A regional flood and forestry authority needs electric, unmanned fixed-wing camera aircraft with a pusher propeller, to inspect dykes and forest edges.
Its depots buy by open tender and repair the aircraft themselves.

1. Supply 100 aircraft a year, in the middle price class.
2. Carry our mapping camera (body 62 × 45 × 32 mm, 170 g, an M3 thread in each side), looking forward and 40° down, with nothing but a window before the lens. Later payloads weigh up to 0.5 kg.
3. Fly for 0.8 h at a cruise draw of 150 W. Our chargers serve 14.8 V packs.
4. Weigh no more than 4 kg ready to fly with the mapping camera.
5. Fly as slowly as 12 m/s with the 0.5 kg payload.
6. Take off by hand or from a bungee that pulls up to 150 N. The propeller must stay still until the aircraft is 5 m from the launcher.
7. Land on grass without landing gear, and without breaking the propeller.
8. Withstand a 3 g pull-up and a 10 g hard landing.
9. Travel in our vans: taken apart, no piece over 1.5 m long or 0.65 m wide. One person with one hand tool puts it together in the field.
10. Work outdoors in dry weather and full sun.
11. The motor's supply can be cut by hand while the controls stay alive for checks.
12. Servos, motor, propeller and batteries are stock goods on the open market. Depots change them without cutting a glued joint.

The maker is a small model-aircraft workshop. It can't pay for injection tools, and has no moulds or room for laminating hollow shells.

## Design

Places are in millimetres: x to the right, y forward from the wing's leading edge, z up from the sole of the belly skid.

**What the brief asks of the structure**

I size for 4.6 kg: an estimated 4.25 kg with the mapping camera, plus 0.33 kg for the heavier payload.

- Pull-up: 4.6 × 9.81 × 3 = 135 N of lift. With near-elliptical lift, about 37% falls on each outer panel: 50 N at x = 680.
- Hard landing: 4.6 × 9.81 × 10 = 450 N on the skid, of which the two packs (1.02 kg) make 100 N.
- Bungee: 150 N forward. Full thrust: 21 N. Gusts: 10 N on tailplane or fin.

**1. The propeller goes behind the tail**

A pusher just behind the pod would cut through a single boom, so it would need twin booms. At the very end, one boom is enough and the nose stays free for the camera. The price is a motor some 800 mm behind the balance point, which the packs in the nose offset.

**2. A wing for slow flight**

Span is 2,500 mm and chord 250 mm, about 0.61 m². With an assumed lift coefficient of 1.2, stall comes at √(2 × 45 / (1.225 × 0.61 × 1.2)) ≈ 10 m/s. The section is 29.2 mm thick with a flat underside, which suits routing and a flat lower skin. The tailplane, 546 × 164 mm and about 660 mm behind the wing, gives a tail volume of 0.39.

**3. Three wing pieces, joined at x = 252**

A one-piece wing breaks the 1.5 m limit. Two halves would fit the van, but their joint would lie where bending is greatest, and would split the electronics bay. So a centre section stays on the pod, and each panel plugs in with two carbon joiners.

- Main joiner, 13.8 × 12 mm: 50 N × 428 mm / 110 mm³ = 194 MPa.
- Centre spar, 16 × 14 mm, beside the wing screws: 50 × 644 / 166 = 194 MPa, so neither is the weak link. Both are modest for carbon tube.
- The rear joiner is ground looser, 7.7 mm in an 8 mm bore, to absorb errors in spar pitch.
- One M3 screw a side pins a tongue and locks the panel.

Four nylon M5 screws hold the centre section. Lift acts at y = −62, ahead of all four, so each front screw takes up to 135 × 56 / (2 × 46) = 82 N.

**4. Hollow foam, closed by thin plywood**

Built-up ribs take too much labour, and moulded skins are ruled out. Foam cores are routed hollow from below, leaving ribs every 140 mm in the panels and roofs of about 4 mm. A 0.5 mm plywood skin closes the box against twist. The surfaces get light glass cloth and paint; the cloth isn't in the model yet. I count the foam at 150 kg/m³, which hurts the mass.

**5. A formed pod over a plywood frame**

Printing so large a pod would mean many heavy pieces. Two ASA half shells, 1 mm thick, are formed over plugs. They lean in by 1.5° so that they come off. ASA stands sunlight better than ABS.

Laser-cut plywood carries the loads: five bulkheads, trays, a saddle under the wing and two keels over the belly seam. The skid touches down at y = −50, under the aft keel. A 25 × 24 mm carbon tube stiffens the boom: a 10 N tail gust gives 10 × 369 / 231 = 16 MPa. In a hard landing the motor alone, 0.19 kg, gives 18 × 500 / 231 = 39 MPa; the rest of the tail has still to be added.

**6. Landing with a 330 mm propeller**

With skid and tail skid on the ground, the shaft is only 32 mm up, so the blade tips clear within asin(32 / 165) = 11° of level, and the wider part of the blades within a little under 10°. A tail skid that cleared an upright blade would hang about 160 mm below the shaft, instead of 38 mm. Instead I fit a magnet on the shaft and an angle sensor before it, and the speed controller parks the blades level. The same function holds them still at launch.

**7. Drive and control forces**

- Propeller: 21 N of static thrust needs about 210 W ideally, say 380 W in practice. At 7,200 rpm that is 0.50 N·m. The 580 rpm/V motor, on two ball bearings, gives 0.47 N·m at 30 A continuously and 0.63 N·m at 40 A for short spells, so full static thrust is for the launch only. Thrust presses its bracket against four pads on the tail block.
- Control surfaces, at an assumed 25 m/s and hinge coefficient of 0.12: aileron 0.12 N·m, elevator 0.08, rudder 0.03. One servo type serves all four, rated 0.15 N·m and stalling at 0.44.
- Ailerons: arms and horns of 20 mm put 22 N into the pushrods at stall, and 23 N at full travel. A carbon tube carries the torque along each aileron.
- Elevator: its servo sits in the pod for balance, and works a 583 mm linkage through the boom. A 5 × 4 mm carbon tube buckles at about π² × 120,000 × 18.1 / 583² = 63 N. A solid 3 mm carbon rod would buckle at 14 N, below the servo's 22 N.
- Rudder: the servo stands on the hinge axis, with its arm glued into the rudder's foot, so there is no linkage.

**8. Power that can be cut in one place**

Two 14.8 V, 5.2 Ah packs in parallel hold 154 Wh. The drive has its own fuse, and its positive lead passes through an arming plug in the wing bay. Pulling that plug leaves the 5 V and 7.4 V supplies alive. The servo supply gives 5 A against 4 × 1.2 = 4.8 A at stall.

Motor phases, the rudder servo's lead and the sensor lead share the boom tube with the elevator rod. Two tubes run from the pitot probe to the airspeed sensor. The bay is open on top, which dry weather allows and which keeps plugs within reach.

**Making, at 100 a year**

- Foam: routed from both sides. The cutter asks for round corners, 6.5 mm in the pockets.
- Plywood and window: cut flat by laser and located by tabs or outline.
- Ribs, horns, mounts, fairing and tail block: PA12 sintered from powder. Hollow shapes need no tools or supports.
- Motor bracket: 2 mm aluminium, cut and bent. Propeller adapter, washer and horn bushes: turned.
- Aileron pushrods: 2 mm stainless wire, threaded. Power board: made to our own layout.
- Bought: carbon tubes, motor, propeller, servos, hinges, connectors, packs and the other electronics.

**Assembly and service**

1. Glue trays, keels, saddle and bulkheads into a frame. Push in the boom tube.
2. Fit the elevator servo and rod, power board and hatch sill. Close the shells.
3. Glue on the tail block, then tailplane and fin with their hinged surfaces.
4. Fit the rudder servo from below, then the motor and tail skid.
5. Build the centre section, lower it over its sockets and screw it down.
6. Let each panel's joiners set while plugged into the centre section.
7. Fit packs, camera and hatch, then the propeller, and the arming plug last.

Aileron servos come out under two-screw covers. The elevator servo is reached with the wing off, the rudder servo and motor plugs with the tail skid off.

**Check against the brief**

1. Volume and price: the processes suit 100 a year; not costed, so the middle price class isn't shown until parts and labour are priced.
2. Camera: met for the mapping camera. Its cradle takes the 62 mm body by both side threads, 40° down, with only the 2 mm window before the lens. A 0.5 kg payload needs its own cradle, which is still to be drawn. With the packs slid 80 mm aft, balance still moves forward by (0.33 × 434 − 1.02 × 80) / 4.6 = 13 mm, from an estimated 30% of the chord to about 25%, the forward edge of what I accept. To be tested.
3. Endurance: 0.8 h × 150 W = 120 Wh of 154 Wh. Cruise draw to be tested.
4. Mass: missed. The aim was 3.5 kg, but the pieces add up to an estimated 4.25 kg against 4 kg. Lighter foam is the first remedy. Before release it must save at least 0.25 kg plus the mass of the glass cloth, to be proved on the scales; the grade, whether the wing stays stiff enough with it, and how far it shifts the balance forward under the 0.5 kg payload, have to be worked out. The model still has the foam at 150 kg/m³.
5. Slow flight: about 10 m/s calculated; to be tested.
6. Launch: the hook's glued face of about 400 mm² carries 150 N at 0.4 MPa. Strength and the 5 m delay to be tested. Take-off by hand isn't shown: the throwing speed, against a stall at about 10 m/s, and the height lost before the motor starts have to be worked out, then tried.
7. Landing: to be tested. At rest the aircraft leans on a wing tip, which takes about 5° of the blades' clearance. Blades parked 5° off level could then touch the ground with the lower one; parked level, they keep almost 5° in that lean. Before release the speed controller must prove a parking error smaller than that.
8. Strength: wing spars meet the pull-up on paper, with 194 MPa against the 500 MPa or more usual for roll-wrapped carbon tube. Hard landing to be tested, above all at the aft keel's front window, where the stress must be calculated first.
9. Transport: met. The fuselage is 1,340 mm long, and 572 mm wide over the wing stub. Panel and hatch screws take the same 2 mm key.
10. Weather: dry use met. The plywood frame and ASA shells expand unequally, so heat in full sun is to be tested.
11. Cut-off: met by the arming plug.
12. Spares: met. A new motor first needs a plug soldered to its leads and the sensor magnet glued to its shaft.

Two more trade-offs: panels are matched to their own centre section, so a spare panel must come with its joiners loose, for the depot to glue in place; and the elevator rod clears the boom's bore by only about 0.9 mm at full travel, which stays open until tolerances and the rod's bow under load are reckoned in.

design.py (build123d, millimetres) builds the pieces and their assembly, and ends with product, the parts list, where each made piece names the folder of its shop programs. Part 1 of 4:

FILE: design.py
"""Electric fixed-wing camera UAV with a three-piece wing and a pusher propeller behind the tail.
x runs along the right wing, y forward from the wing's leading edge, z up from the belly skid."""

import math
from bisect import bisect
from functools import cache
from itertools import accumulate

from build123d import *


ADD, CUT, KEEP = Mode.ADD, Mode.SUBTRACT, Mode.INTERSECT
RIGHT, LEFT, FORE, AFT, UP, DOWN = (1, 0, 0), (-1, 0, 0), (0, 1, 0), (0, -1, 0), (0, 0, 1), (0, 0, -1)
SIDES = (1, -1)
GLUE = 0.1  # bond line, and the play of a glued tube or peg
PLAY = 0.2  # round tabs, skins and whatever slides in
FAR = 1500

WING_Z, CHORD, HALF_SPAN, EDGE = 112, 250, 1250, 1.5  # EDGE: thickness of all trailing edges
FOIL_TOP = [(0, 6), (2.5, 11), (6, 14.3), (12.5, 18.6), (25, 23.5), (50, 28.2), (75, 29.2), (100, 28.5), (125, 26.3), (150, 22.9), (175, 18.4), (200, 13.2), (225, 7.4), (CHORD, EDGE)]
FOIL_CHIN = [(2.2, 2.2), (7, 0.4), (13, 0)]  # flat from here aft
TIP_X, TIP_CHORD, TIP_RISE = 1140, 26, 27
JOINT_X, END_RIB, ROOT_RIB = 252, 3, 4
CORE_X, PANEL_X = JOINT_X - END_RIB, JOINT_X + ROOT_RIB
BLOCK_STEPS = [(238, -105), (218, -134), (218, -190)]  # corners of the end rib's block
BLOCK_HOLLOWS = [(219.5, 232, -188.5, -136.5), (233.5, 250, -188.5, -166), (219.5, 248, -150.4, -136.5), (239.5, 250, -134, -106.5)]  # x0, x1, y0, y1
RIB_WINDOWS = [((-107, 12.5), 44, 16, 6), ((-22, 11.5), 18, 12, 5)]  # in the root rib
END_RIB_WINDOWS = [((-92, 13.5), 20, 18, 5), RIB_WINDOWS[1]]
ROUTED_R, POCKET_R = 4.5, 6.5  # inside corners of outlines and pockets
MAIN_SPAR = dict(y=-44, z=14, d=16, bore=14, outer=870, joiner=250, joiner_d=13.8)
REAR_SPAR = dict(y=-142, z=11, d=10, bore=8, outer=160, joiner=160, joiner_d=7.7)  # its joiner is the looser, to take the error of their pitch
SPARS, CENTRE_SPAR = (MAIN_SPAR, REAR_SPAR), 2 * JOINT_X
JOINER_LEAD, SPAR_LEAD = (0.6, 4), 0.5  # taper at a joiner's ends, and chamfer in a centre spar's mouths
SKIN, SKIN_Y, SKIN_END = 0.5, (-178, -14), 1136  # lower skin of aircraft plywood, which closes the torsion box
CELLS = [(-33, -18, 17), (-134, -55, 21), (-120, -55, 22.5), (-105, -55, 24), (-174, -150, 14.5)]  # from y, to y, depth: each leaves a roof of 4
OUTER_CELLS = [*CELLS[:-1], (-174, -120, 14.5), (-150, -120, 18.5)]  # beyond the rear spar's end
RIB_X, RIB_PITCH, RIB, BAYS = 280, 140, 6, 6  # ribs left in the foam
CENTRE_CELL_X = (62, 208)
FRONT_TAB = dict(x=220, y=-39, z=24)
REAR_TAB = dict(x=286, y=-143, z=20.5)
TAB_W = 10
LOCK = (243, -158)  # the screw that locks a panel on
LOCK_SEAT, TONGUE_Z, TONGUE_W = 19, (3, 13), 12
BAY_X, BAY_Y, BAY_R, LINER = 228, (-130, -60), 7, 0.8
BAY_MID = sum(BAY_Y) / 2
FLOOR_X = 55  # plywood floor under the bay
WING_SCREWS = [(x, BAY_MID + y) for y in (23, -23) for x in (36, -36)]
RISER_X, RISER, HOLDER, HOLDER_PLAY = 36, (16, 20, 3), (19, 25, 1.5), 0.6  # cable ways in the saddle, and the holders on them that stand up into the bay
LEAD_Y, LEAD_Z, LEAD_HOLE = -74, 10, 10  # way of the aileron lead and its plug
ANTENNA_AT, ANTENNA_L, ANTENNA_D, CLIP_X = (-80, -155, 24.7), 156, 2.6, 40
FAIRING_PLAN = [(0, -174), (14, -178), (24, -187), (32, -203), (39, -228), (48, -250)]
FAIRING_END, FAIRING_LUG = -360, (14, 22, -356, -351, 118, 130)
FAIRING_HOLLOW = [(12, -192, 10), (26, -212, 20), (38, -250, 60)]

# Control surfaces
GAP, LAND, BEVEL = 1.4, 2.2, 10  # each side of a hinge axis; half height of the nose's flat; its bevel in degrees
PEG, PEG_L = 3, 17  # hinge legs and drive pegs
AILERON_Y, AILERON_Z, AILERON_X, END_GAP = -183, 8.5, (285, 853), 4
AILERON_HINGES = [RIB_X + k * RIB_PITCH for k in (0, 2, 4)]
AILERON_TUBE = dict(y=-206, z=4.1, d=8, bore=7, length=550)  # torque tube, wound at 45 degrees
AILERON_PEG = (-194, 7)  # clocks the root, whose spigot is glued into the tube
HORN_X, HORN_R, HORN_SCREW_Y, HORN_PEG_Y, HORN_SEAT = 270, 20, -213, -193, 8.5
ROOT_HOLLOWS = [(JOINT_X + 2.5, HORN_X - 5, -232, -188), (HORN_X + 5, AILERON_X[0] - 2, -232, -204)]
TAIL_Y, TAIL_Z, TAIL_X, TAIL_T, TAIL_CHORD, TAIL_NOSE = -683, 121, 273, 8, 164, 32
ELEVATOR_Y, ELEVATOR_X, ELEVATOR_HINGES = -783, (22, 223), (50, 200)
ELEVATOR_NOTCH = (32, 37)  # chord of its square root; half width of the notch at the trailing edge
TAIL_PEGS, TAIL_FLAT = (7, 25), 14  # behind the hinge: the pegs, and where the taper starts
TAIL_SPAR = dict(y=-735, z=3, d=5, bore=3, length=500)
FIN_Z, FIN_H, FIN_T, FIN_ROOT_Y, FIN_TOP_Y, FIN_END_Y = TAIL_Z + TAIL_T / 2, 243, 10, -675, -750, -862
RUDDER_Y, RUDDER_Z, FOOT_Z, RUDDER_HINGES = -802, (166, 338), 138, (197, 320)
FIN_NOTCH = (-792, 148)  # clears the rudder's hub
FOOT_HOLLOWS = [((11, 3.9), (21.5, 3.2)), ((28.5, 2.6), (47, 0.9))]  # behind the hinge, and half width
FIN_PIN_Y, FIN_PIN_D, FIN_PIN_L, FIN_PIN_Z, POST_D = -715, 6, 70, 110, 10
FIN_SPAR = dict(y=-755, z=3, d=FIN_PIN_D, bore=4, length=170)  # flush in the fin's right face
FIN_POSTS = [(0, FIN_PIN_Y), (FIN_T / 2 - FIN_SPAR["z"], FIN_SPAR["y"])]
FIN_PIN_DEPTH, FIN_SPAR_END = FIN_PIN_Z + FIN_PIN_L - FIN_Z + 0.5, FIN_PIN_Z + FIN_SPAR["length"] - FIN_Z

# Fuselage: rows of y, belly, top, half width, fullness
ROWS = [(-680, 76, 114, 19, 2), (-600, 73, 116, 21, 2), (-480, 68, 121, 27, 2.1), (-360, 60, 127, 37, 2.3), (-250, 45, 131, 48, 2.6), (-150, 22, 133, 58, 2.8), (-50, 6, 132, 64, 3), (50, 3, 128, 66, 3), (200, 3, 120, 66, 3), (310, 8, 113, 63, 2.8), (410, 10, 111, 62, 2.7)]
DOME, WALL, DRAFT, BED = 85, 1, 1.5, 0.19  # BED: the bond line at formed faces
HATCH_Y, HATCH_TILT, HATCH_END = -5, 6.5, 7  # the hatch's seam leaves the saddle here and falls forward
HATCH = Location((0, HATCH_Y, WING_Z), (-HATCH_TILT, 0, 0))
HATCH_SCREW, HATCH_SEAT, SILL_BAR = 24, 12, (290, 308)  # along the seam
HOOK_W, HOOK_NOTCH = 14, 8  # the notch in the sill's bar holds the hook sideways
HATCH_LIP, LIP_PLAY = (130, 282), 0.3  # along the seam, inside the hatch's edge
HATCH_KNOB, HATCH_GRIP = (30, 37, 126), (-38, 16, 124.5)
STRIP_W, STRIP_T = 14, 0.8  # behind the shells' seam
STEP_Y, STEP_Z = -670, 83  # step in the shells' end, which clocks the tail block
CHIN_AT, CHIN_TILT, WINDOW_T = (0, 396, 39), 40, 2  # camera port
CHIN = Plane(CHIN_AT, x_dir=RIGHT, z_dir=(0, math.cos(math.radians(CHIN_TILT)), -math.sin(math.radians(CHIN_TILT))))
VENT_AT, VENT_SIZE, VENT_SLOTS, VENT_PITCH = (-298, 84), (66, 28, 9), 7, 8
INLET_AT, INLET_SIZE = (250, 45), (44, 14)
PITOT_AT, PITOT_L, PITOT_D, PITOT_HOLE = (82, -6, 52), 110, 4, (-26, 10)
SKID_SOLE, SKID_W = [(200, 2), (175, 0), (30, 0, 1500), (-62, 3, 400), (-118, 12.5), (-130, 17)], 16  # 3 proud of the belly; it touches down at y = -50, just ahead of the balance point
LAUNCH_HOOK, LAUNCH_HOOK_W = [(289, 5.4), (314, 6.6, 1.8), (314, 2.4, 1.8), (304, 2.4, 1), (304, 0, 1), (317, 0, 6), (333, 9.5)], 10  # open aft, for the ring of a bungee

# Frame
PLY = 3
NOSE_FRAME, FRONT_FRAME, MID_FRAME, REAR_FRAME, BOOM_FRAME = 333, -8, -163, -246, -366  # their aft faces
BATTERY_TRAY_Z, GEAR_TRAY_Z, SERVO_TRAY_Z = 24, 42, 58  # their undersides
GEAR_TRAY_X, SERVO_TRAY_X, TENON_X, TENON_W = 38, 30, 20, 12
# Openings in the frame, as x0, x1, y0, y1 and corner radius, or as the corners of a right half
NOSE_WINDOWS = [(-37, 37, 54, 100, 6), (-24, 24, 33, 47, 5)]  # the upper one clears the camera
FRONT_WINDOW, FRONT_SLOT = [(53, GEAR_TRAY_Z + 9, 6), (51, 84, 20), (38, WING_Z - 11, 8)], (-40, 40, BATTERY_TRAY_Z + 7, GEAR_TRAY_Z - 4, 3)
MID_SLOT = (-32, 32, GEAR_TRAY_Z + PLY + 3, SERVO_TRAY_Z - 3, 3)
MID_WINDOW = [(45, SERVO_TRAY_Z + 7, 6), (45, 88, 12), (34, WING_Z - 10, 6)]
AIR_WINDOWS = [(19 * s, 38 * s, 72, 103, 8) for s in SIDES]
BOOM_VENT_D, BOOM_VENT_CIRCLE = 10, 46
PACK_OPENING = [(40, HATCH_SCREW + 10, 10), (54, 130, 200), (55, SILL_BAR[0], 8)]
CAMERA_OPENING = [(HOOK_W / 2 + PLAY, SILL_BAR[1]), (HOOK_W / 2 + PLAY, SILL_BAR[1] + HOOK_NOTCH - 3), (HOOK_W / 2 + 3, SILL_BAR[1] + HOOK_NOTCH), (38, SILL_BAR[1] + HOOK_NOTCH, 6), (38, 372, 30), (30, 402, 14)]
TRAY_GRID_Y, TRAY_GRID, TRAY_WINDOW, BOARD_WINDOWS = 218, (39, 72, 2, 3), (29, 62, 8), [(-24, 24, 12, 82, 8), (-34, 34, 91, 107, 6)]
GEAR_WINDOWS = [(-30, 30, -151, -124, 8), (-11, 11, -44, -16, 8), (17, 31, -116, -48, 6), (-31, -17, -116, -88, 6)]
SADDLE_WINDOWS = [(-36, 36, -54, -18, 8), (-18, 18, BAY_MID - 30, BAY_MID + 30, 6), (-32, 32, -152, -134, 8)]  # the middle one lies over the speed controller
FLOOR_WINDOWS = [(-18, 18, BAY_MID - 30, BAY_MID + 30, 6), *[(-42, 42, BAY_MID + 44 * s, BAY_MID + 70 * s, 8) for s in SIDES]]
NUT_PLATE_D, NUT_PLATE_T = 26, 6
BLIND_NUT = dict(d=3, barrel=4.4, long=PLY, flange=10, t=0.8)  # M3, for thin plywood
KEEL_TABS, KEEL_WINDOWS, KEEL_WINDOW = (182, 254), (22, 60, 98), (26, 10)
AFT_KEEL_TENONS = [(FRONT_FRAME, 12, 20), (MID_FRAME, 30, 38)]  # bulkhead, from z, to z
AFT_KEEL_WINDOWS = [((-29, 24), 28, 20, 6), ((-66, 25.5), 28, 17, 6), ((-103, 28.5), 28, 12, 5)]

# Tee nuts M5 x 8 of the wing screws
TEE_NUT_M = 5  # thread, coarse
TEE_NUT_H = 8  # height over all, flange included
TEE_NUT_FLANGE = 17  # flange diameter
TEE_NUT_T = 1.2  # sheet thickness, which the flange stands proud
TEE_NUT_BARREL = 6.5  # barrel diameter
TEE_NUT_PRONG = 5  # prong length in the wood
TEE_NUT_PRONG_W = 3.5  # prong width at the flange

# Boom and tail block
BOOM_Z, BOOM_D, BOOM_BORE, BOOM_Y = 95, 25, 24, (-740, -240)
TAIL_BLOCK_X, TAIL_BLOCK_Z, TAIL_BLOCK_END, PRINTED = 17, (77, TAIL_Z - TAIL_T / 2), -838, 1.2
TOWER_X, TOWER_Y, TOWER_Z, TOWER_SLOT, TOWER_HOLE = 11, -793, 136, 9, (-811, 126)
BLOCK_GAP, BLOCK_SPIGOT = 0.4, 11  # to the shells' end, and into it
TAIL_SKID_SCREWS, TAIL_SKID_PLATE, TAIL_OPENING = [(9, -832), (-9, -758)], (-13, 13, TAIL_BLOCK_END + 1, -753), (-12, 12, -822, -768)
TAIL_SKID_FIN = [(-762, -1), (-822, -20, 6), (-834, -20, 3), (-834, -1)]  # under the block

# Servos and linkages
SERVO_L, SERVO_W, SERVO_H, SERVO_AXIS, SPLINE = 30, 10, 27.5, 7.5, 5.9  # 25-tooth spline
SERVO_MID = SERVO_L / 2 - SERVO_AXIS
LUG_PITCH, LUG_DOWN, LUG_T, ARM_UP, ARM_T = 37, 9, 2, 4.5, 2
AILERON_SERVO_Y, TAIL_SERVO_Y = -100, -200
SERVO_POCKET = (310, -120, -56, 16)  # outer end, from y, to y, depth
FRAME_AT = (HORN_X + ARM_UP + LUG_DOWN, AILERON_SERVO_Y + SERVO_MID, AILERON_Z)
COVER_SIZE, COVER_SEAT = (44, 50), 5.5
ELEVATOR_ROD_X, ELEVATOR_ROD_Z, ROD_NOTCH = 5, TAIL_Z - HORN_R, 9
ROD_TUBE, ROD_SHOULDER, ROD_SPIGOT = (5, 4), 26.5, 12  # the elevator's rod is a carbon tube, stiff enough to need no guides
RUDDER_SERVO_Z, SHORT_ARM = 121, 9  # this servo stands on the hinge axis, and its arm lies in the rudder's foot
CLEVIS_D, CLEVIS_L, CLEVIS_PIN, EYE, ROD_D, ROD_SHORT, ROD_THREAD = 4.6, 20, 1.6, 1.7, 2, 12, 12
TAP_PILOT, TAP_CLEAR, TAP_HEAD = 1.8, 2.5, 4.8  # for 2.2 tapping screws
HORN_BUSH = 2.5  # brass, in the eye of each horn
M3_CLEAR, INSERT_D = 3.4, 4

# Propeller drive: lengths aft from the motor's face
MOTOR_Y, MOTOR_D, MOTOR_L, MOTOR_PCD, SHAFT_D, SHAFT_L, SHAFT_FLAT = -844, 42, 45, 25, 5, 58, 2
MOTOR_BASE, STATOR_D, STACK, TUBE_D, BEARINGS = 6, 35, (13, 33), 14, (0, 32)
TEETH, MAGNETS = 12, 14
PHASE_DOWN, PHASE_PITCH, PHASE_D, PHASE_SLOT = 13.5, 3.6, 3.2, 7
MR60, MR60_PITCH, MR60_PLUG, MR60_Y = (20.5, 8, 16), 5.7, 12, -780  # three-pole connector of the phases
MR60_Z = TAIL_BLOCK_Z[0] + MR60[1] / 2
POD_MR60 = (2, -165, SERVO_TRAY_Z + PLY + MR60[1] / 2)  # a second one frees the speed controller
BRACKET_T, BRACKET_R, BRACKET_H, BRACKET_LEG, BRACKET_CORNER, CIRCLIP_HOLE = 2, 2, 38, 26, 6, 12
BRACKET_HALF = TAIL_BLOCK_X + GLUE  # inside its legs
BRACKET_SCREWS = [(-828, BOOM_Z + z) for z in (-7, 9)]
COOLING_AT, COOLING_W, COOLING_DEPTH = 11.5, 12, 7  # the bracket is open before each slot of the motor's base
BRACKET_PADS = (12.3, 15, 8, 12)  # seats of its web on the tail block: from x, to x, and from, to off the axis
SHAFT_TAIL, SENSOR_MAGNET, SENSOR, SENSOR_AT, SENSOR_FOOT = 2.5, (6, 2.5), (10, 14), 7, 9.2  # magnet on the shaft's front end, and the angle sensor before it
ADAPTER_AT, ADAPTER_D, ADAPTER_L, FLANGE_D, FLANGE_T, STUD_D, STUD_L, GRUB_AT = 46, 16, 18, 22, 3, 6, 22, 6
ADAPTER_BORE, ADAPTER_DEPTH, STUD_THREAD = SHAFT_D + 0.02, SHAFT_L - ADAPTER_AT + 1, 14
WASHER_D, WASHER_T, WASHER_BEVEL = 24, 3, 2
PROP_D, PROP_PITCH, HUB_D, HUB_T, PROP_ANGLE = 330, 203, 22, 10, 0  # fixed blades: for launch and landing the speed controller brakes them and holds them level, by the angle sensor
BLADE = [(8, 12, 7, 28), (20, 16, 5, 36), (38, 24, 3.8, 37), (60, 28, 3, None), (86, 27, 2.4, None), (112, 23, 1.9, None), (138, 17, 1.4, None), (156, 11, 1.1, None), (PROP_D / 2, 6, 0.8, None)]  # radius, chord, thickness, angle where the pitch doesn't set it

# Electrics
PACK, PACK_Y, STRAPS, STRAP_W, STRAP_T = (43, 138, 33), 263, (220, 287), 20, 1.2
SPARE_STRAP = 146  # where the front strap goes when the packs are slid 80 aft
BOARD, BOARD_CORNER, BOARD_Y, BOARD_T, SPACER = (72, 84), 3, 46, 1.6, 5
BOARD_Z = BATTERY_TRAY_Z + PLY + SPACER
BOARD_HOLES = [(x * (BOARD[0] / 2 - 4.5), y * (BOARD[1] / 2 - 4.5)) for x in SIDES for y in SIDES]
XT60, XT60_PITCH, XT60_PIN = (15.6, 8.2, 16), 7.2, 4.2  # Amass XT60
PLUG_GRIP = 0.02  # by which a plug is proud of its socket on each side
XT60_GRIP = (9, 1.5, 6.5, 0.5)  # finger recess in each broad face: width, from, to, depth
XT60_AT, ESC_XT60 = [(17, 35), (-17, 35)], (24, -1)  # on the board
ARMING_PADS = [(10, 11), (20, 11)]
LOOM_AT, RAIL_AT = (17, -38), (-15, -38)
ESC, ESC_Y = (25, 68, 10), -84
RADIO_AT, AIRSPEED_AT = (-27, -60), (26, PITOT_HOLE[0])
CAMERA, CAMERA_BACK, CHEEK, CRADLE_FLOOR = (62, 45, 32), 48, 2.4, (-8, 10, 1.6)
CRADLE_SCREWS, CRADLE_EAR = [(s * 46, 352) for s in SIDES], (6, 7)  # on the sill
PILOT, PILOT_HOLES, PILOT_POST, GROMMET = 36, 30.5, 12, 5  # flight controller on the 30.5 square
SIGNAL_SOCKET, RAIL_SOCKET, SOCKET_SEAT = (22.4, 6.4, 7), (14.4, 8.4, 10), 1.2  # 20 ways at 2 mm pitch, and 8 ways at 3 mm
SIGNAL_X, RAIL_X, MODULE_PLUG = RISER_X - 5, RISER_X + 4, (7, 2.6, 2.4)
ARMING_X = -RAIL_X
RECEIVER_AT, GPS_AT, PLUG_X = (-125, -100), (155, -102), 196


def slab(x0, x1, y0, y1, z0, z1, r=0, mode=ADD):
    """A block between these planes, its upright edges rounded."""
    with BuildSketch(Plane.XY.offset(z0)) as plan:
        with Locations(((x0 + x1) / 2, (y0 + y1) / 2)):
            if r:
                RectangleRounded(abs(x1 - x0), abs(y1 - y0), r)
            else:
                Rectangle(abs(x1 - x0), abs(y1 - y0))
    extrude(plan.sketch, amount=z1 - z0, dir=UP, mode=mode)


def peg(start, way, d, length, mode=ADD):
    """A round boss or, with CUT, a hole."""
    with Locations(Plane(start, z_dir=way)):
        Cylinder(d / 2, length, align=(Align.CENTER, Align.CENTER, Align.MIN), mode=mode)


def lead_in(mouth, way, d, size=0.4):
    """The chamfer at a hole's mouth."""
    with Locations(Plane(mouth, z_dir=way)):
        Cone(d / 2 + size, d / 2 - size, 2 * size, align=(Align.CENTER, Align.CENTER, Align.MIN), mode=CUT)


def across(outline, x0, x1, mode=ADD):
    """A side view, drawn in y and z, extruded from x0 to x1."""
    extrude(Plane.YZ.offset(x0) * outline, amount=x1 - x0, dir=RIGHT, mode=mode)


def figure(*corners):
    """A sketch through corners (u, v) or (u, v, radius)."""
    turn = sum(a[0] * b[1] - a[1] * b[0] for a, b in zip(corners, corners[1:] + corners[:1]))
    with BuildSketch() as sketch:
        Polygon(*[c[:2] for c in (corners if turn > 0 else corners[::-1])], align=None)
        for u, v, r in (c for c in corners if len(c) > 2):
            fillet(sketch.vertices().sort_by_distance((u, v, 0))[0], r)
    return sketch.sketch


def both_sides(*corners):
    """Corners of a right half, and their mirror images."""
    return (*corners, *[(-c[0], *c[1:]) for c in corners[::-1]])


def oblong(at, length, width, r=None):
    """A rounded opening."""
    with BuildSketch() as sketch:
        with Locations(at):
            if r:
                RectangleRounded(length, width, r)
            else:
                SlotOverall(length, width)
    return sketch.sketch


def lever(hub, reach, eye, hole=HORN_BUSH + GLUE):
    """A tapered arm along x from a round hub to a round eye."""
    with BuildSketch() as sketch:
        Circle(hub / 2)
        with Locations((reach, 0)):
            Circle(eye / 2)
        Polygon((0, -0.4 * hub), (reach, -0.48 * eye), (reach, 0.48 * eye), (0, 0.4 * hub), align=None)
        if hole:
            with Locations((reach, 0)):
                Circle(hole / 2, mode=CUT)
    return sketch.sketch


def other_hand(piece):
    with BuildPart() as mirrored:
        add(piece.mirror(Plane.YZ))
    return mirrored.part


# ---- Wing ----


def foil(x, chord=CHORD, rise=0, thick=1, lift=0):
    """The wing's section at x; the trailing edge stays in line as the chord shrinks."""
    spot = lambda aft, up: Vector(x, chord - CHORD - aft * chord / CHORD, rise + up)
    top = [spot(a, h * thick + EDGE * (1 - thick) * a / CHORD + lift) for a, h in FOIL_TOP[::-1]]
    points = top + [spot(a, h * thick) for a, h in FOIL_CHIN]
    plain = FOIL_TOP[::-1] + FOIL_CHIN
    run = [0, *accumulate(math.dist(a, b) for a, b in zip(plain, plain[1:]))]
    curve = Edge.make_spline(points, [(top[1] - top[0]) / run[1], Vector(0, -chord / CHORD, 0)], parameters=run, scale=False)
    heel = spot(CHORD, 0)
    return Wire([curve, Edge.make_line(points[-1], heel), Edge.make_line(heel, points[0])])


def wing_body(x0, x1, lift=0):
    return Solid.extrude(Face(foil(x0, lift=lift)), (x1 - x0, 0, 0))


@cache
def tip_body():
    """The tip: its leading edge sweeps back on an ellipse, and it turns up and levels out again."""
    sections, last, count = [], math.radians(80), 12
    for k in range(count + 1):
        turn = last * k / count
        out, back = math.sin(turn) / math.sin(last), (1 - math.cos(turn)) / (1 - math.cos(last))
        chord = CHORD - back * (CHORD - TIP_CHORD)
        sections.append(foil(TIP_X + out * (HALF_SPAN - TIP_X), chord, TIP_RISE * out**2 * (3 - 2 * out), chord / CHORD * (1 - out**2 / 4)))
    return Solid.make_loft(sections)


def bevel_nose(y, z, x0, x1):
    """Cuts a control surface free behind its hinge axis, and bevels its nose both ways."""
    back = y - GAP - 20 * math.tan(math.radians(BEVEL))
    across(figure((y - GAP, z - LAND), (y - GAP, z + LAND), (back, z + LAND + 20), (-FAR, z + LAND + 20), (-FAR, z - LAND - 20), (back, z - LAND - 20)), x0 - 1, x1 + 1, KEEP)


def groove(spar, x0, x1):
    """A round-bottomed groove from the underside, with round ends at x0 and x1."""
    d = spar["d"] + GLUE
    with BuildPart() as cutter:
        extrude(Plane.XY.offset(-d) * oblong(((x0 + x1) / 2, spar["y"]), x1 - x0 + d, d), amount=spar["z"] + d)
        with BuildSketch(Plane.XY.offset(spar["z"])):
            with Locations(((x0 + x1) / 2, spar["y"])):
                SlotOverall(x1 - x0 + d, d)
            split(bisect_by=Plane.XZ.offset(-spar["y"]))
        revolve(axis=Axis((0, spar["y"], spar["z"]), RIGHT), revolution_arc=-180)
    add(cutter.part, mode=CUT)


def centre_end(gap=0):
    """Corners of the centre core's right end, where the end rib's block is let in."""
    (x0, y0), (x1, y1), (x2, y2) = BLOCK_STEPS
    return (CORE_X - gap, y0 + gap), (x0 - gap, y0 + gap, ROUTED_R), (x0 - gap, y1 + gap), (x1 - gap, y1 + gap, ROUTED_R), (x2 - gap, y2 - gap, ROUTED_R), (CORE_X - gap, y2 - gap)


def centre_plan():
    return figure(*both_sides((CORE_X, 1), *centre_end(), (CORE_X, -CHORD - 1)))


def panel_pockets():
    """Each pocket in a panel's underside: x0, x1, y0, y1, depth."""
    cells = []
    for k in range(BAYS):
        x0, x1 = RIB_X + k * RIB_PITCH + RIB / 2, RIB_X + (k + 1) * RIB_PITCH - RIB / 2
        rows = CELLS if x0 < JOINT_X + REAR_SPAR["outer"] else OUTER_CELLS
        cells += [(SERVO_POCKET[0] + RIB if k == 0 and y0 < AILERON_SERVO_Y < y1 else x0, x1, y0, y1, depth) for y0, y1, depth in rows]
    return [(PANEL_X - 10, SKIN_END, *SKIN_Y, SKIN), (PANEL_X - 10, *SERVO_POCKET), *cells]


def centre_pockets():
    """Each pocket in the centre core's underside: x0, x1, y0, y1, depth."""
    cells = [(*sorted(s * x for x in CENTRE_CELL_X), *cell) for s in SIDES for cell in (CELLS[0], CELLS[-1])]
    leads = [(*sorted((s * (BAY_X - 14), s * (CORE_X + 10))), LEAD_Y - 7, LEAD_Y + 7, LEAD_Z + LEAD_HOLE / 2) for s in SIDES]
    return [(-CORE_X - 10, CORE_X + 10, *SKIN_Y, SKIN), (-FLOOR_X - PLAY, FLOOR_X + PLAY, SKIN_Y[0] + 2, SKIN_Y[1] - 2, PLY), *cells, *leads]


def tab_plan(tab, end, gap=0):
    """A tab that reaches across the wing joint, from end to its round tip."""
    return oblong(((tab["x"] + end) / 2, tab["y"]), abs(tab["x"] - end) + 2 * gap, TAB_W + 2 * gap)


def make_centre_core():
    with BuildPart() as core:
        add(wing_body(-JOINT_X, JOINT_X))
        extrude(centre_plan(), amount=50, both=True, mode=KEEP)
        slab(-BAY_X, BAY_X, *BAY_Y, -1, 40, BAY_R, CUT)
        for *sides, depth in centre_pockets():
            slab(*sides, -1, depth, POCKET_R, CUT)
        for spar in SPARS:
            groove(spar, -JOINT_X, JOINT_X)
        recess = Plane.XY.offset(FRONT_TAB["z"] - GLUE) * tab_plan(FRONT_TAB, JOINT_X + 10, PLAY)
        extrude([*recess.faces(), *recess.mirror(Plane.YZ).faces()], amount=10, dir=UP, mode=CUT)
    return core.part


def panel_plan():
    """All but the aileron's place."""
    hinge, end = AILERON_Y + GAP, AILERON_X[1] + END_GAP
    return figure((PANEL_X, 1), (PANEL_X, hinge), (end, hinge, ROUTED_R), (end, -CHORD - 1), (HALF_SPAN + 1, -CHORD - 1), (HALF_SPAN + 1, 1))


@cache
def make_right_panel():
    with BuildPart() as panel:
        add(wing_body(JOINT_X, TIP_X))
        add(tip_body())
        extrude(panel_plan(), amount=50, both=True, mode=KEEP)
        for *sides, depth in panel_pockets():
            slab(*sides, -1, depth, POCKET_R, CUT)
        for spar in SPARS:
            groove(spar, JOINT_X - 10, JOINT_X + spar["outer"])
        extrude(Plane.XY.offset(REAR_TAB["z"] - GLUE) * tab_plan(REAR_TAB, JOINT_X - 10, PLAY), amount=10, mode=CUT)
        for x in AILERON_HINGES:
            peg((x, AILERON_Y + GAP, AILERON_Z), FORE, PEG + GLUE, PEG_L, CUT)
    return panel.part


def make_left_panel():
    return other_hand(make_right_panel())


def make_panel_skin():
    with BuildPart() as skin:
        extrude(figure((PANEL_X, SKIN_Y[0] + PLAY), (SKIN_END - PLAY, SKIN_Y[0] + PLAY, POCKET_R), (SKIN_END - PLAY, SKIN_Y[1] - PLAY, POCKET_R), (PANEL_X, SKIN_Y[1] - PLAY)), amount=SKIN)
        extrude(oblong((FRAME_AT[0] + 2, FRAME_AT[1]), *(size + 4 * PLAY for size in COVER_SIZE), 4), amount=SKIN, mode=CUT)  # for the servo cover
    return skin.part


def make_centre_skin():
    inner, (rear, front) = FLOOR_X + 2 * PLAY, (SKIN_Y[0] + PLAY, SKIN_Y[1] - PLAY)
    with BuildPart() as skin:
        extrude(figure((inner, front), (CORE_X - PLAY, front), *centre_end(PLAY)[:4], (BLOCK_STEPS[1][0] - PLAY, rear), (inner, rear)), amount=SKIN)
    return skin.part


def risers(z0, z1, size=HOLDER, play=HOLDER_PLAY):
    """The room for the holders or, with their size, the cable ways."""
    half, long, r = size[0] / 2 + play, size[1] / 2 + play, size[2] + play
    for s in SIDES:
        slab(s * RISER_X - half, s * RISER_X + half, BAY_MID - long, BAY_MID + long, z0, z1, r, CUT)


def make_wing_floor():
    with BuildPart() as floor:
        slab(-FLOOR_X, FLOOR_X, SKIN_Y[0] + 2 + PLAY, SKIN_Y[1] - 2 - PLAY, 0, PLY, POCKET_R)
        risers(0, PLY)
        windows(*FLOOR_WINDOWS)
        with Locations(*WING_SCREWS):
            Hole(2.9)
    return floor.part


def pilot_posts():
    return [(x * PILOT_HOLES / 2, BAY_MID + y * PILOT_HOLES / 2) for x in SIDES for y in SIDES]


@cache
def make_right_liner():
    (rear, front), end = (BAY_Y[0] + GLUE, BAY_Y[1] - GLUE), BAY_X - GLUE
    with BuildPart() as liner:
        slab(-20, end, rear, front, PLY, 40, BAY_R)
        slab(-20, end - LINER, rear + LINER, front - LINER, PLY + LINER, 40, BAY_R - LINER, CUT)
        add(wing_body(GLUE, JOINT_X), mode=KEEP)
        for x, y in pilot_posts()[:2]:
            peg((x, y, PLY), UP, 7, PILOT_POST - PLY)
            peg((x, y, PILOT_POST), DOWN, 2.3, 9, CUT)
        for x, y in WING_SCREWS[::2]:
            peg((x, y, 0), UP, 5.8, 10, CUT)
        risers(0, 10)
        across(figure((LEAD_Y - 5, LEAD_Z - 4), (LEAD_Y + 5, LEAD_Z - 4), (LEAD_Y + 5, LEAD_Z + 2), (LEAD_Y, LEAD_Z + 7), (LEAD_Y - 5, LEAD_Z + 2)), end - 3, end + 1, CUT)  # aileron lead
    return liner.part


def make_left_liner():
    return other_hand(make_right_liner())


@cache
def make_right_end_rib():
    x, y = LOCK
    with BuildPart() as rib:
        add(wing_body(BLOCK_STEPS[1][0] - 5, REAR_TAB["x"] + 5))
        extrude(centre_plan(), amount=50, both=True, mode=CUT)
        with BuildPart(mode=CUT):
            slab(JOINT_X, FAR, -FAR, FAR, -1, 40)
            extrude(Plane.XY.offset(REAR_TAB["z"]) * tab_plan(REAR_TAB, JOINT_X - 10), amount=20, mode=CUT)
        extrude(Plane.XY.offset(FRONT_TAB["z"] - GLUE) * tab_plan(FRONT_TAB, JOINT_X + 10, PLAY), amount=10, mode=CUT)
        for spar in SPARS:
            peg((JOINT_X, spar["y"], spar["z"]), LEFT, spar["d"] + GLUE, 50, CUT)
            lead_in((JOINT_X, spar["y"], spar["z"]), LEFT, spar["d"] + GLUE)
        peg((JOINT_X, LEAD_Y, LEAD_Z), LEFT, LEAD_HOLE, END_RIB, CUT)
        for window in END_RIB_WINDOWS:
            across(oblong(*window), CORE_X, JOINT_X, CUT)
        slab(x - 9 - PLAY, JOINT_X, y - TONGUE_W / 2 - PLAY, y + TONGUE_W / 2 + PLAY, TONGUE_Z[0] - PLAY, TONGUE_Z[1] + PLAY, mode=CUT)  # socket of the tongue
        peg((x, y, TONGUE_Z[1]), UP, INSERT_D, 10, CUT)
        peg((x, y, LOCK_SEAT), UP, 6.4, 10, CUT)
        with BuildPart(mode=CUT):  # hollow from below
            for hollow in BLOCK_HOLLOWS:
                slab(*hollow, -1, 40, 2)
            add(wing_body(0, JOINT_X, -1.6), mode=KEEP)
            peg((0, REAR_SPAR["y"], REAR_SPAR["z"]), RIGHT, REAR_SPAR["d"] + 2 * PRINTED, JOINT_X, CUT)  # leaves a sleeve round the spar
    return rib.part


def make_left_end_rib():
    return other_hand(make_right_end_rib())


@cache
def make_right_root_rib():
    x, y = LOCK
    with BuildPart() as rib:
        add(wing_body(FRONT_TAB["x"] - 5, PANEL_X))
        with BuildPart(mode=KEEP):
            slab(JOINT_X, PANEL_X + 1, AILERON_Y + GAP, 1, -1, 40)
            extrude(Plane.XY.offset(FRONT_TAB["z"]) * tab_plan(FRONT_TAB, JOINT_X + 10), amount=20)
        extrude(Plane.XY.offset(REAR_TAB["z"] - GLUE) * tab_plan(REAR_TAB, JOINT_X - 10, PLAY), amount=10, mode=CUT)
        slab(x - 9, JOINT_X, y - TONGUE_W / 2, y + TONGUE_W / 2, *TONGUE_Z)  # tongue
        chamfer(rib.faces().filter_by(Plane.YZ).sort_by_distance((x - 9, y, sum(TONGUE_Z) / 2))[0].edges(), 1)
        peg((x, y, TONGUE_Z[1]), DOWN, M3_CLEAR, TONGUE_Z[1], CUT)  # the lock screw's end pins it
        lead_in((x, y, TONGUE_Z[1]), DOWN, M3_CLEAR)
        for spar in SPARS:
            peg((JOINT_X, spar["y"], spar["z"]), RIGHT, spar["d"] + GLUE, ROOT_RIB, CUT)
            lead_in((PANEL_X, spar["y"], spar["z"]), LEFT, spar["d"] + GLUE)
        peg((JOINT_X, LEAD_Y, LEAD_Z), RIGHT, LEAD_HOLE, ROOT_RIB, CUT)
        for window in RIB_WINDOWS:
            across(oblong(*window), JOINT_X, PANEL_X, CUT)
    return rib.part


def make_left_root_rib():
    return other_hand(make_right_root_rib())


def aileron_body(x0, x1):
    with BuildPart() as blank:
        add(wing_body(x0, x1))
        bevel_nose(AILERON_Y, AILERON_Z, x0, x1)
    return blank.part


@cache
def make_right_aileron():
    with BuildPart() as aileron:
        add(aileron_body(*AILERON_X))
        for x in AILERON_HINGES[1:]:
            peg((x, AILERON_Y - GAP, AILERON_Z), AFT, PEG + GLUE, PEG_L, CUT)
        peg((AILERON_X[0], *AILERON_PEG), RIGHT, PEG + GLUE, PEG_L, CUT)
        groove(AILERON_TUBE, AILERON_X[0] - 1, AILERON_X[0] + AILERON_TUBE["length"])
    return aileron.part


def make_left_aileron():
    return other_hand(make_right_aileron())


@cache
def make_right_aileron_root():
    with BuildPart() as root:
        add(aileron_body(JOINT_X + 1, AILERON_X[0]))
        peg((AILERON_X[0], *AILERON_PEG), RIGHT, PEG, PEG_L - 1)
        peg((AILERON_X[0], AILERON_TUBE["y"], AILERON_TUBE["z"]), RIGHT, AILERON_TUBE["bore"] - PLAY, PEG_L + 3)
        chamfer(root.edges().group_by(Axis.X)[-1], 0.5)
        peg((AILERON_HINGES[0], AILERON_Y - GAP, AILERON_Z), AFT, PEG + GLUE, PEG_L, CUT)
        peg((HORN_X, HORN_SCREW_Y, 0), UP, TAP_CLEAR, 20, CUT)
        peg((HORN_X, HORN_SCREW_Y, HORN_SEAT), UP, TAP_HEAD, 10, CUT)
        peg((HORN_X, HORN_PEG_Y, 0), UP, PEG + PLAY, 5, CUT)
        with BuildPart(mode=CUT):
            for hollow in ROOT_HOLLOWS:
                slab(*hollow, -1, 20, 2)
            add(wing_body(JOINT_X, AILERON_X[0], -PRINTED), mode=KEEP)
    return root.part


def make_left_aileron_root():
    return other_hand(make_right_aileron_root())


def make_aileron_horn():
    eye = AILERON_Z - HORN_R
    with BuildPart() as horn:
        slab(-4, 4, HORN_SCREW_Y - 5, HORN_PEG_Y + 5, -2, 0, 3)
        across(figure((HORN_PEG_Y + 5, -1), (AILERON_Y + 2, eye + 1.5), (AILERON_Y - 1, eye - 2.3), (HORN_SCREW_Y, -5), (HORN_SCREW_Y, -1)), -ARM_T / 2, ARM_T / 2)
        peg((-ARM_T / 2, AILERON_Y, eye), RIGHT, 5.4, ARM_T)
        peg((0, HORN_SCREW_Y, 0), DOWN, 6, 6)
        peg((0, HORN_PEG_Y, 0), UP, PEG, 4)
        peg((0, HORN_SCREW_Y, 0), DOWN, TAP_PILOT, 6, CUT)
        peg((-ARM_T, AILERON_Y, eye), RIGHT, HORN_BUSH + GLUE, 2 * ARM_T, CUT)
    return horn.part


def make_servo_frame():  # about the middle between the servo's lugs
    top = SERVO_POCKET[3] - AILERON_Z
    with BuildPart() as frame:
        slab(-8, 22, -24, 24, SERVO_W / 2 + GLUE, top, 4)
        slab(-3, 16, -11, 11, 0, top, 3, CUT)
        for s in SIDES:
            peg((0, s * LUG_PITCH / 2, LUG_T / 2), UP, 6.4, top - LUG_T / 2)
            peg((0, s * LUG_PITCH / 2, 0), UP, TAP_PILOT, top, CUT)
    return frame.part


def make_servo_cover():
    (length, width), arm = COVER_SIZE, HORN_X - FRAME_AT[0]
    with BuildPart() as cover:
        slab(2 - length / 2, 2 + length / 2, -width / 2, width / 2, -AILERON_Z, PRINTED - AILERON_Z, 4)
        slab(arm - 2, arm + 2, -17, 17, -AILERON_Z, 0, 1.5, CUT)  # the arm swings in here
        for s in SIDES:
            peg((0, s * LUG_PITCH / 2, -AILERON_Z), UP, 6.8, AILERON_Z - LUG_T / 2)
            peg((0, s * LUG_PITCH / 2, -AILERON_Z), UP, TAP_HEAD, COVER_SEAT, CUT)
            peg((0, s * LUG_PITCH / 2, -AILERON_Z), UP, TAP_CLEAR, AILERON_Z, CUT)
    return cover.part


def make_antenna_clip():
    y, z = ANTENNA_AT[1:]
    with BuildPart() as clip:
        slab(-4.5, 4.5, y - 6, y + 6, z - 6, z + 3, 4)
        fillet(clip.faces().sort_by(Axis.Z)[-1].edges(), 1.5)
        add(wing_body(-10, 10), mode=CUT)
        peg((-5, y, z), RIGHT, ANTENNA_D + GLUE, 10, CUT)
        slab(-5, 5, y - (ANTENNA_D + GLUE) / 2, y + (ANTENNA_D + GLUE) / 2, z - 6, z, mode=CUT)
    return clip.part


# ---- Tail: each surface lies flat, x along its span, y as on the aircraft ----


def tail_section(x, nose, hinge, end, t):
    """An elliptic nose, a flat middle and a taper to the trailing edge."""
    flat, taper = nose - TAIL_NOSE, hinge - TAIL_FLAT
    arc = Edge.make_ellipse(TAIL_NOSE, t / 2, Plane((x, flat, 0), x_dir=FORE, z_dir=RIGHT), -90, 90)
    corners = [(flat, t / 2), (taper, t / 2), (end, EDGE / 2), (end, -EDGE / 2), (taper, -t / 2), (flat, -t / 2)]
    return Wire([arc, *(Edge.make_line((x, *a), (x, *b)) for a, b in zip(corners, corners[1:]))])


def tailplane_body(x0, x1):
    return Solid.extrude(Face(tail_section(x0, TAIL_Y, ELEVATOR_Y, TAIL_Y - TAIL_CHORD, TAIL_T)), (x1 - x0, 0, 0))


def fin_body():
    """From 1 below the root to 1 above the top, so that the outline trims both."""
    sweep = (FIN_TOP_Y - FIN_ROOT_Y) / FIN_H
    return Solid.make_loft([tail_section(h, FIN_ROOT_Y + sweep * h, RUDDER_Y, FIN_END_Y, FIN_T) for h in (-1, FIN_H + 1)], ruled=True)


def tailplane_plan():
    hinge, end, rear = ELEVATOR_Y + GAP, ELEVATOR_X[1] + 2, TAIL_Y - TAIL_CHORD
    notch = ((ELEVATOR_X[0] + 8, hinge), (ELEVATOR_X[0] + 2, hinge + 4, 6))  # clears the joiner
    return figure(*both_sides((TAIL_X, TAIL_Y + 0.5, 8), (TAIL_X, rear + 0.1, 10), (end, rear + 0.1), (end, hinge, 3.2), *notch))


def make_tailplane():
    with BuildPart() as tailplane:
        add(tailplane_body(-TAIL_X - 1, TAIL_X + 1))
        extrude(tailplane_plan(), amount=TAIL_T, both=True, mode=KEEP)
        groove({**TAIL_SPAR, "z": TAIL_SPAR["z"] - TAIL_T / 2}, -TAIL_SPAR["length"] / 2, TAIL_SPAR["length"] / 2)
        for x, y in FIN_POSTS:
            peg((x, y, -TAIL_T), UP, POST_D + PLAY, 2 * TAIL_T, CUT)
        for x in (s * x for s in SIDES for x in ELEVATOR_HINGES):
            peg((x, ELEVATOR_Y + GAP, 0), FORE, PEG + GLUE, PEG_L, CUT)
    return tailplane.part


def elevator_plan():
    (inner, outer), rear = ELEVATOR_X, TAIL_Y - TAIL_CHORD + 0.1
    return figure((inner, ELEVATOR_Y - GAP), (inner, ELEVATOR_Y - ELEVATOR_NOTCH[0]), (ELEVATOR_NOTCH[1], rear), (outer, rear), (outer, ELEVATOR_Y - GAP))


def elevator_body(x0, x1):
    with BuildPart() as blank:
        add(tailplane_body(x0, x1))
        bevel_nose(ELEVATOR_Y, 0, x0, x1)
    return blank.part


def make_elevator():
    with BuildPart() as elevator:
        add(elevator_body(ELEVATOR_X[0] - 1, ELEVATOR_X[1] + 1))
        extrude(elevator_plan(), amount=TAIL_T, both=True, mode=KEEP)
        for x in ELEVATOR_HINGES:
            peg((x, ELEVATOR_Y - GAP, 0), AFT, PEG + GLUE, PEG_L, CUT)
        for back in TAIL_PEGS:
            peg((ELEVATOR_X[0], ELEVATOR_Y - back, 0), RIGHT, PEG + GLUE, PEG_L, CUT)
    return elevator.part


def make_elevator_joiner():  # about the hinge axis
    end = ELEVATOR_X[0]
    with BuildPart() as joiner:
        across(lever(9, HORN_R, 5).rotate(Axis.Z, -90), ELEVATOR_ROD_X - ARM_T / 2, ELEVATOR_ROD_X + ARM_T / 2)  # horn
        split(bisect_by=Plane.XY, keep=Keep.BOTTOM)  # its hub ends at the axis, clear of the fin's root
        peg((1 - end, 0, 0), RIGHT, 6.8, 2 * end - 2)
        for s in SIDES:
            across(oblong((-TAIL_PEGS[1] / 2, 0), TAIL_PEGS[1] + 7, 7), *sorted((s * end, s * (end - 2))))
            for back in TAIL_PEGS:
                peg((s * end, -back, 0), (s, 0, 0), PEG, PEG_L - 1)
    return joiner.part


def fin_plan():
    hinge, top, rear = RUDDER_Y + GAP, RUDDER_Z[1] + 2 - FIN_Z, FIN_END_Y + 0.1
    notch = ((0, FIN_NOTCH[0]), (FIN_NOTCH[1] - FIN_Z, FIN_NOTCH[0], 3.2), (FIN_NOTCH[1] - FIN_Z, hinge))
    return figure((0, FIN_ROOT_Y + 0.5), *notch, (top, hinge, 3.2), (top, rear), (FIN_H, rear, 4), (FIN_H, FIN_TOP_Y + 0.5, 4))


def make_fin():
    with BuildPart() as fin:
        add(fin_body())
        extrude(fin_plan(), amount=FIN_T, both=True, mode=KEEP)
        peg((0, FIN_PIN_Y, 0), RIGHT, FIN_PIN_D + GLUE, FIN_PIN_DEPTH, CUT)
        groove({**FIN_SPAR, "z": FIN_SPAR["z"] - FIN_T / 2}, -1, FIN_SPAR_END)
        for z in RUDDER_HINGES:
            peg((z - FIN_Z, RUDDER_Y + GAP, 0), FORE, PEG + GLUE, PEG_L, CUT)
    return fin.part


def rudder_body(z0, z1):
    with BuildPart() as blank:
        extrude(Face(tail_section(z0 - FIN_Z, FIN_ROOT_Y, RUDDER_Y, FIN_END_Y, FIN_T)), amount=z1 - z0, dir=RIGHT)
        bevel_nose(RUDDER_Y, 0, z0 - FIN_Z, z1 - FIN_Z)
    return blank.part


def make_rudder():
    with BuildPart() as rudder:
        add(rudder_body(*RUDDER_Z))
        for z in RUDDER_HINGES:
            peg((z - FIN_Z, RUDDER_Y - GAP, 0), AFT, PEG + GLUE, PEG_L, CUT)
        for back in TAIL_PEGS:
            peg((RUDDER_Z[0] - FIN_Z, RUDDER_Y - back, 0), RIGHT, PEG + GLUE, PEG_L, CUT)
    return rudder.part


def make_rudder_foot():
    low, high, arm = FOOT_Z - FIN_Z, RUDDER_Z[0] - FIN_Z, RUDDER_SERVO_Z + ARM_UP - ARM_T / 2 - FIN_Z
    aft = lambda hub, eye: lever(hub, SHORT_ARM, eye, 0).rotate(Axis.Z, 180).moved(Pos(RUDDER_Y, 0))
    with BuildPart() as foot:
        add(rudder_body(FOOT_Z, RUDDER_Z[0]))
        peg((arm + ARM_T, RUDDER_Y, 0), RIGHT, 9, FIN_NOTCH[1] - FIN_Z - 1 - arm - ARM_T)  # hub
        across(aft(11, 7), arm, arm + ARM_T + 2)  # shoe of the servo's arm
        across(aft(8.6 + PLAY, 4.6 + PLAY), arm, arm + ARM_T, CUT)
        for back in TAIL_PEGS:
            peg((high, RUDDER_Y - back, 0), RIGHT, PEG, PEG_L - 1)
        for (front, wide), (rear, narrow) in FOOT_HOLLOWS:
            across(figure((RUDDER_Y - front, wide), (RUDDER_Y - rear, narrow), (RUDDER_Y - rear, -narrow), (RUDDER_Y - front, -wide)), low + PRINTED, high + 1, CUT)
    return foot.part

# ---- Fuselage ----


def half_section(y, z0, z1, half, n, side):
    """One side of a section, a superellipse that leans in from the seam by the draft."""
    mid, high = (z0 + z1) / 2, (z1 - z0) / 2
    lean = math.tan(math.radians(DRAFT)) * half
    turns = [k * math.pi / 400 for k in range(401)]
    out = [abs(math.sin(t)) ** (2 / n) if 0 < k < 400 else 0 for k, t in enumerate(turns)]
    fine = [Vector(side * half * r, y, mid + (high - lean * r) * math.copysign(abs(math.cos(t)) ** (2 / n), math.cos(t))) for t, r in zip(turns, out)]
    run = [0, *accumulate((b - a).length for a, b in zip(fine, fine[1:]))]
    spots = [(bisect(run, s := run[-1] * k / 12) - 1, s) for k in range(1, 12)]
    points = [fine[0], *(fine[i] + (fine[i + 1] - fine[i]) * ((s - run[i]) / (run[i + 1] - run[i])) for i, s in spots), fine[-1]]
    ways = [Vector(way * side * half, 0, -lean).normalized() * (run[-1] / 12) for way in (1, -1)]
    return Edge.make_spline(points, ways, parameters=list(range(13)), scale=False)


def stations(inset, past):
    """ROWS, inset all round and closed by the dome, at even steps on curves that never overshoot them."""
    slope = lambda k, i: (ROWS[min(k + 1, len(ROWS) - 1)][i] - ROWS[max(k - 1, 0)][i]) / (ROWS[min(k + 1, len(ROWS) - 1)][0] - ROWS[max(k - 1, 0)][0])
    rows = [(r[0], *(r[i] + way * inset * math.hypot(1, slope(k, i)) for i, way in ((1, 1), (2, -1), (3, -1))), r[4]) for k, r in enumerate(ROWS)]
    rows[0] = (rows[0][0] - past, *(rows[0][i] - past * slope(0, i) for i in (1, 2, 3)), rows[0][4])
    y, z0, z1, half, n = rows.pop()
    for f in (1, 0.99, 0.97, 0.93, 0.87, 0.8, 0.7, 0.6, 0.5, 0.4, 0.3, 0.2, 0.1):
        mid, high = (z0 + z1) / 2, (z1 - z0) / 2
        rows.append((y - DOME + (DOME - inset) * math.sqrt(1 - f * f), mid - high * f, mid + high * f, half * f, n))
    steps = [math.hypot(b[0] - a[0], b[3] - a[3]) * (1 if b[0] > y - DOME else 0.4) for a, b in zip(rows, rows[1:])]
    rates = [[(v - u) / h for u, v in zip(a, b)] for a, b, h in zip(rows, rows[1:], steps)]
    slopes = [rates[0], *([2 * p * q / (p + q) if p * q > 0 else 0 for p, q in zip(a, b)] for a, b in zip(rates, rates[1:])), rates[-1]]
    out, count = [], 36
    for i in range(count):
        s, k = i * sum(steps) / (count - 1), 0
        while k < len(steps) - 1 and s > steps[k]:
            s, k = s - steps[k], k + 1
        t, h = s / steps[k], steps[k]
        out.append([(1 + 2 * t) * (1 - t) ** 2 * a + t * (1 - t) ** 2 * h * p + t * t * (3 - 2 * t) * b + t * t * (t - 1) * h * q for a, b, p, q in zip(rows[k], rows[k + 1], slopes[k], slopes[k + 1])])
    return out


@cache
def hull(inset=0, past=0):
    """The fuselage as a solid, inset from its outside; past lengthens it at the tail."""
    return Solid.make_loft([Wire([half_section(*row, s) for s in SIDES]) for row in stations(inset, past)])


@cache
def half_hull(inset=0, past=0, reach=0):
    """Its right half; reach carries it on past the seam, with draft."""
    wires = []
    for row in stations(inset, past):
        curve = half_section(*row, 1)
        top, low = curve.start_point(), curve.end_point()
        back = [low, low - Vector(reach, 0, reach / 20), top - Vector(reach, 0, -reach / 20), top] if reach else [low, top]
        wires.append(Wire([curve, *(Edge.make_line(a, b) for a, b in zip(back, back[1:]))]))
    return Solid.make_loft(wires)


def room():
    """What frames and fittings may fill."""
    return hull(WALL + GLUE, 1)


def seam_z(y):
    return WING_Z - (y - HATCH_Y) * math.tan(math.radians(HATCH_TILT))


def deck_cut():
    """Side view of what the hatch, the wing and the fairing take of the shell."""
    front = ROWS[-1][0] + 10
    return figure((front, seam_z(front)), (HATCH_Y, WING_Z), (FAIRING_END, WING_Z, 7), (FAIRING_END, 150), (front, 150))


def chin_cut():
    """Side view of what the window takes."""
    corners = [CHIN.from_local_coords(p) for p in ((0, -30, 0), (0, 30, 0), (0, 30, 12), (0, -30, 12))]
    return figure(*[(p.Y, p.Z) for p in corners])


def step_cut(gap=0):
    """Side view of what the tail block's key takes."""
    y, z, end = STEP_Y - gap, STEP_Z - gap, ROWS[0][0] - 10
    return figure((y, z, ROUTED_R - gap), (y, z - 20), (end, z - 20), (end, z))


def shell_openings(side):
    return [oblong(INLET_AT, *INLET_SIZE), oblong((PITOT_HOLE[0], PITOT_AT[2]), PITOT_HOLE[1] + 4, PITOT_HOLE[1])] if side > 0 else [oblong(VENT_AT, *VENT_SIZE)]


@cache
def shell_blank():
    with BuildPart() as blank:
        add(half_hull())
        add(half_hull(WALL, 1, 2), mode=CUT)
        slab(-1, BED / 2, -FAR, FAR, -1, 200, mode=CUT)
        across(deck_cut(), -1, 100, CUT)
        across(chin_cut(), -1, 100, CUT)
        across(step_cut(), -1, 100, CUT)
    return blank.part


def make_right_shell():
    with BuildPart() as shell:
        add(shell_blank())
        for opening in shell_openings(1):
            across(opening, 0, 100, CUT)
    return shell.part


def make_left_shell():
    with BuildPart() as shell:
        add(other_hand(shell_blank()))
        for opening in shell_openings(-1):
            across(opening, -100, 0, CUT)
    return shell.part


def seam_strip(y0, y1, way):
    """Laps both shells from inside, along the belly or, with way 1, the back"""
    with BuildPart() as strip:
        slab(-STRIP_W / 2, STRIP_W / 2, y0, y1, *sorted((BOOM_Z, BOOM_Z + way * 100)))
        add(room(), mode=KEEP)
        add(hull(WALL + GLUE + STRIP_T, 2), mode=CUT)
    return strip.part


def make_pod_strip():  # its end is the boom bulkhead's stop
    return seam_strip(BOOM_FRAME + PLY, MID_FRAME, -1)


def make_lower_boom_strip():
    return seam_strip(STEP_Y + 2, BOOM_FRAME - PLAY, -1)


def make_upper_boom_strip():
    return seam_strip(STEP_Y + 2, BOOM_FRAME - PLAY, 1)


def on_seam(solid):
    """A solid of the aircraft, seen from the plane of the hatch's seam."""
    return solid.transform_shape(Plane(HATCH).forward_transform)


def make_hatch():
    with BuildPart() as hatch:
        add(on_seam(hull()))
        slab(-100, 100, HATCH_END, FAR, PLAY, 100, mode=KEEP)
        add(on_seam(hull(WALL, 1)), mode=CUT)
        peg((0, HATCH_SCREW, 0), UP, 7, 50, CUT)
    return hatch.part


def make_hatch_post():
    with BuildPart() as post:
        peg((0, HATCH_SCREW, 0), UP, 10, 40)
        slab(-12, 12, HATCH_SCREW - 7, HATCH_SCREW + 7, HATCH_SEAT + 3, 40, 4)
        slab(-60, 60, HATCH_END, HATCH_END + PRINTED, 2 * PLAY, 40)  # shuts the hatch's end ahead of the wing
        slab(-PRINTED / 2, PRINTED / 2, HATCH_END, HATCH_SCREW, 2 * PLAY, 40)
        add(on_seam(room()), mode=KEEP)
        peg((0, HATCH_SCREW, 0), UP, M3_CLEAR, 40, CUT)
        peg((0, HATCH_SCREW, HATCH_SEAT), UP, 6.6, 40, CUT)
    return post.part


def make_hatch_hook():  # reaches aft under the sill's bar
    y, low = SILL_BAR[1] + 2 * PLAY, -PLY - GLUE
    with BuildPart() as hook:
        across(figure((y - 6, low - 2.6), (y + 3, low - 2.6, 2), (y + 3, 30), (y + 12, 33), (y + 12, 50), (y - 10, 50), (y - 10, 35), (y, 30), (y, low), (y - 4, low), (y - 6, low - 1.2)), -HOOK_W / 2, HOOK_W / 2)
        add(on_seam(room()), mode=KEEP)
    return hook.part


def make_hatch_knob():
    with BuildPart() as knob:
        peg(Vector(HATCH_KNOB) - (0, 0, 4), UP, 9, 6.5)
        peg(HATCH_KNOB, UP, 5, 15)
        fillet(knob.edges().group_by(Axis.Z)[-1], 1.5)
        add(hull(-BED), mode=CUT)
    return knob.part


def make_hatch_grip():  # the thumb pushes the hatch forward by it
    with BuildPart() as grip:
        extrude(Location(HATCH_GRIP, (0, -22, 0)) * oblong((0, 0), 20, 5), amount=2.5, both=True)
        add(hull(-BED), mode=CUT)
    return grip.part


def outline_at(solid, plane):
    """The section of a solid, as a sketch in that plane's coordinates."""
    return plane.to_local_coords(solid.intersect(Face.make_rect(4 * FAR, 4 * FAR, plane)).faces()[0])


def make_hatch_sill():
    rim = outline_at(room(), Plane(HATCH))
    with BuildPart() as sill:
        extrude(rim, amount=PLY, dir=DOWN)
        slab(-100, 100, -FAR, 1, -PLY, 0, mode=CUT)
        extrude(figure(*both_sides(*PACK_OPENING)), amount=PLY, dir=DOWN, mode=CUT)
        extrude(figure(*both_sides(*CAMERA_OPENING)), amount=PLY, dir=DOWN, mode=CUT)
        for x, y in ((0, HATCH_SCREW), *CRADLE_SCREWS):
            peg((x, y, 0), DOWN, BLIND_NUT["barrel"] + GLUE, PLY, CUT)
        for x, y in BOARD_HOLES[1::2]:  # a driver reaches the power board's aft screws through these
            peg((x, BOARD_Y + y - HATCH_Y, 0), DOWN, 8, PLY, CUT)
    return sill.part


def make_hatch_lip():  # glued on the sill, flush with its opening
    with BuildPart() as lip:
        extrude(outline_at(room(), Plane(HATCH).offset(PLY)).moved(Pos(-LIP_PLAY, 0)), amount=PLY, dir=UP)
        slab(0, 100, *HATCH_LIP, 0, PLY, mode=KEEP)
        extrude(figure(*both_sides(*PACK_OPENING)), amount=PLY, dir=UP, mode=CUT)
    return lip.part


def make_window():
    with BuildPart() as window:
        extrude(outline_at(hull(), CHIN), amount=WINDOW_T, dir=UP)
    return window.part


def frame_blank(y, top=None):
    """A bulkhead, x across and y up, to the shell's inside where that is narrowest."""
    face = y + PLY if y > 0 else y
    extrude(outline_at(room(), Plane.XZ.offset(-face)), amount=PLY, dir=UP)
    if top:
        slab(-100, 100, top, 200, 0, PLY, mode=CUT)


def windows(*openings):
    for *sides, r in openings:
        slab(*sides, 0, PLY, r, CUT)


def mortises(z, thick=PLY):
    for s in SIDES:
        slab(s * TENON_X - TENON_W / 2 - GLUE, s * TENON_X + TENON_W / 2 + GLUE, z - GLUE, z + thick + GLUE, 0, PLY, mode=CUT)


def keel_mortise(frame):
    z0, z1 = next(tenon[1:] for tenon in AFT_KEEL_TENONS if tenon[0] == frame)
    slab(-PLY / 2 - GLUE, PLY / 2 + GLUE, z0 - GLUE, z1 + GLUE, 0, PLY, mode=CUT)


def tenons(*frames, z=0):
    """A tray's tabs, through these bulkheads."""
    for y in frames:
        for s in SIDES:
            slab(s * TENON_X - TENON_W / 2, s * TENON_X + TENON_W / 2, y, y + PLY, z, z + PLY)


def make_nose_bulkhead():
    with BuildPart() as frame:
        frame_blank(NOSE_FRAME, seam_z(NOSE_FRAME + PLY) - PLY - PLAY)
        windows(*NOSE_WINDOWS)
        mortises(BATTERY_TRAY_Z)
    return frame.part


def make_front_bulkhead():
    with BuildPart() as frame:
        frame_blank(FRONT_FRAME, WING_Z)
        extrude(figure(*both_sides(*FRONT_WINDOW)), amount=PLY, mode=CUT)
        windows(FRONT_SLOT)
        keel_mortise(FRONT_FRAME)
        for z in (BATTERY_TRAY_Z, GEAR_TRAY_Z, WING_Z - PLY):
            mortises(z)
    return frame.part
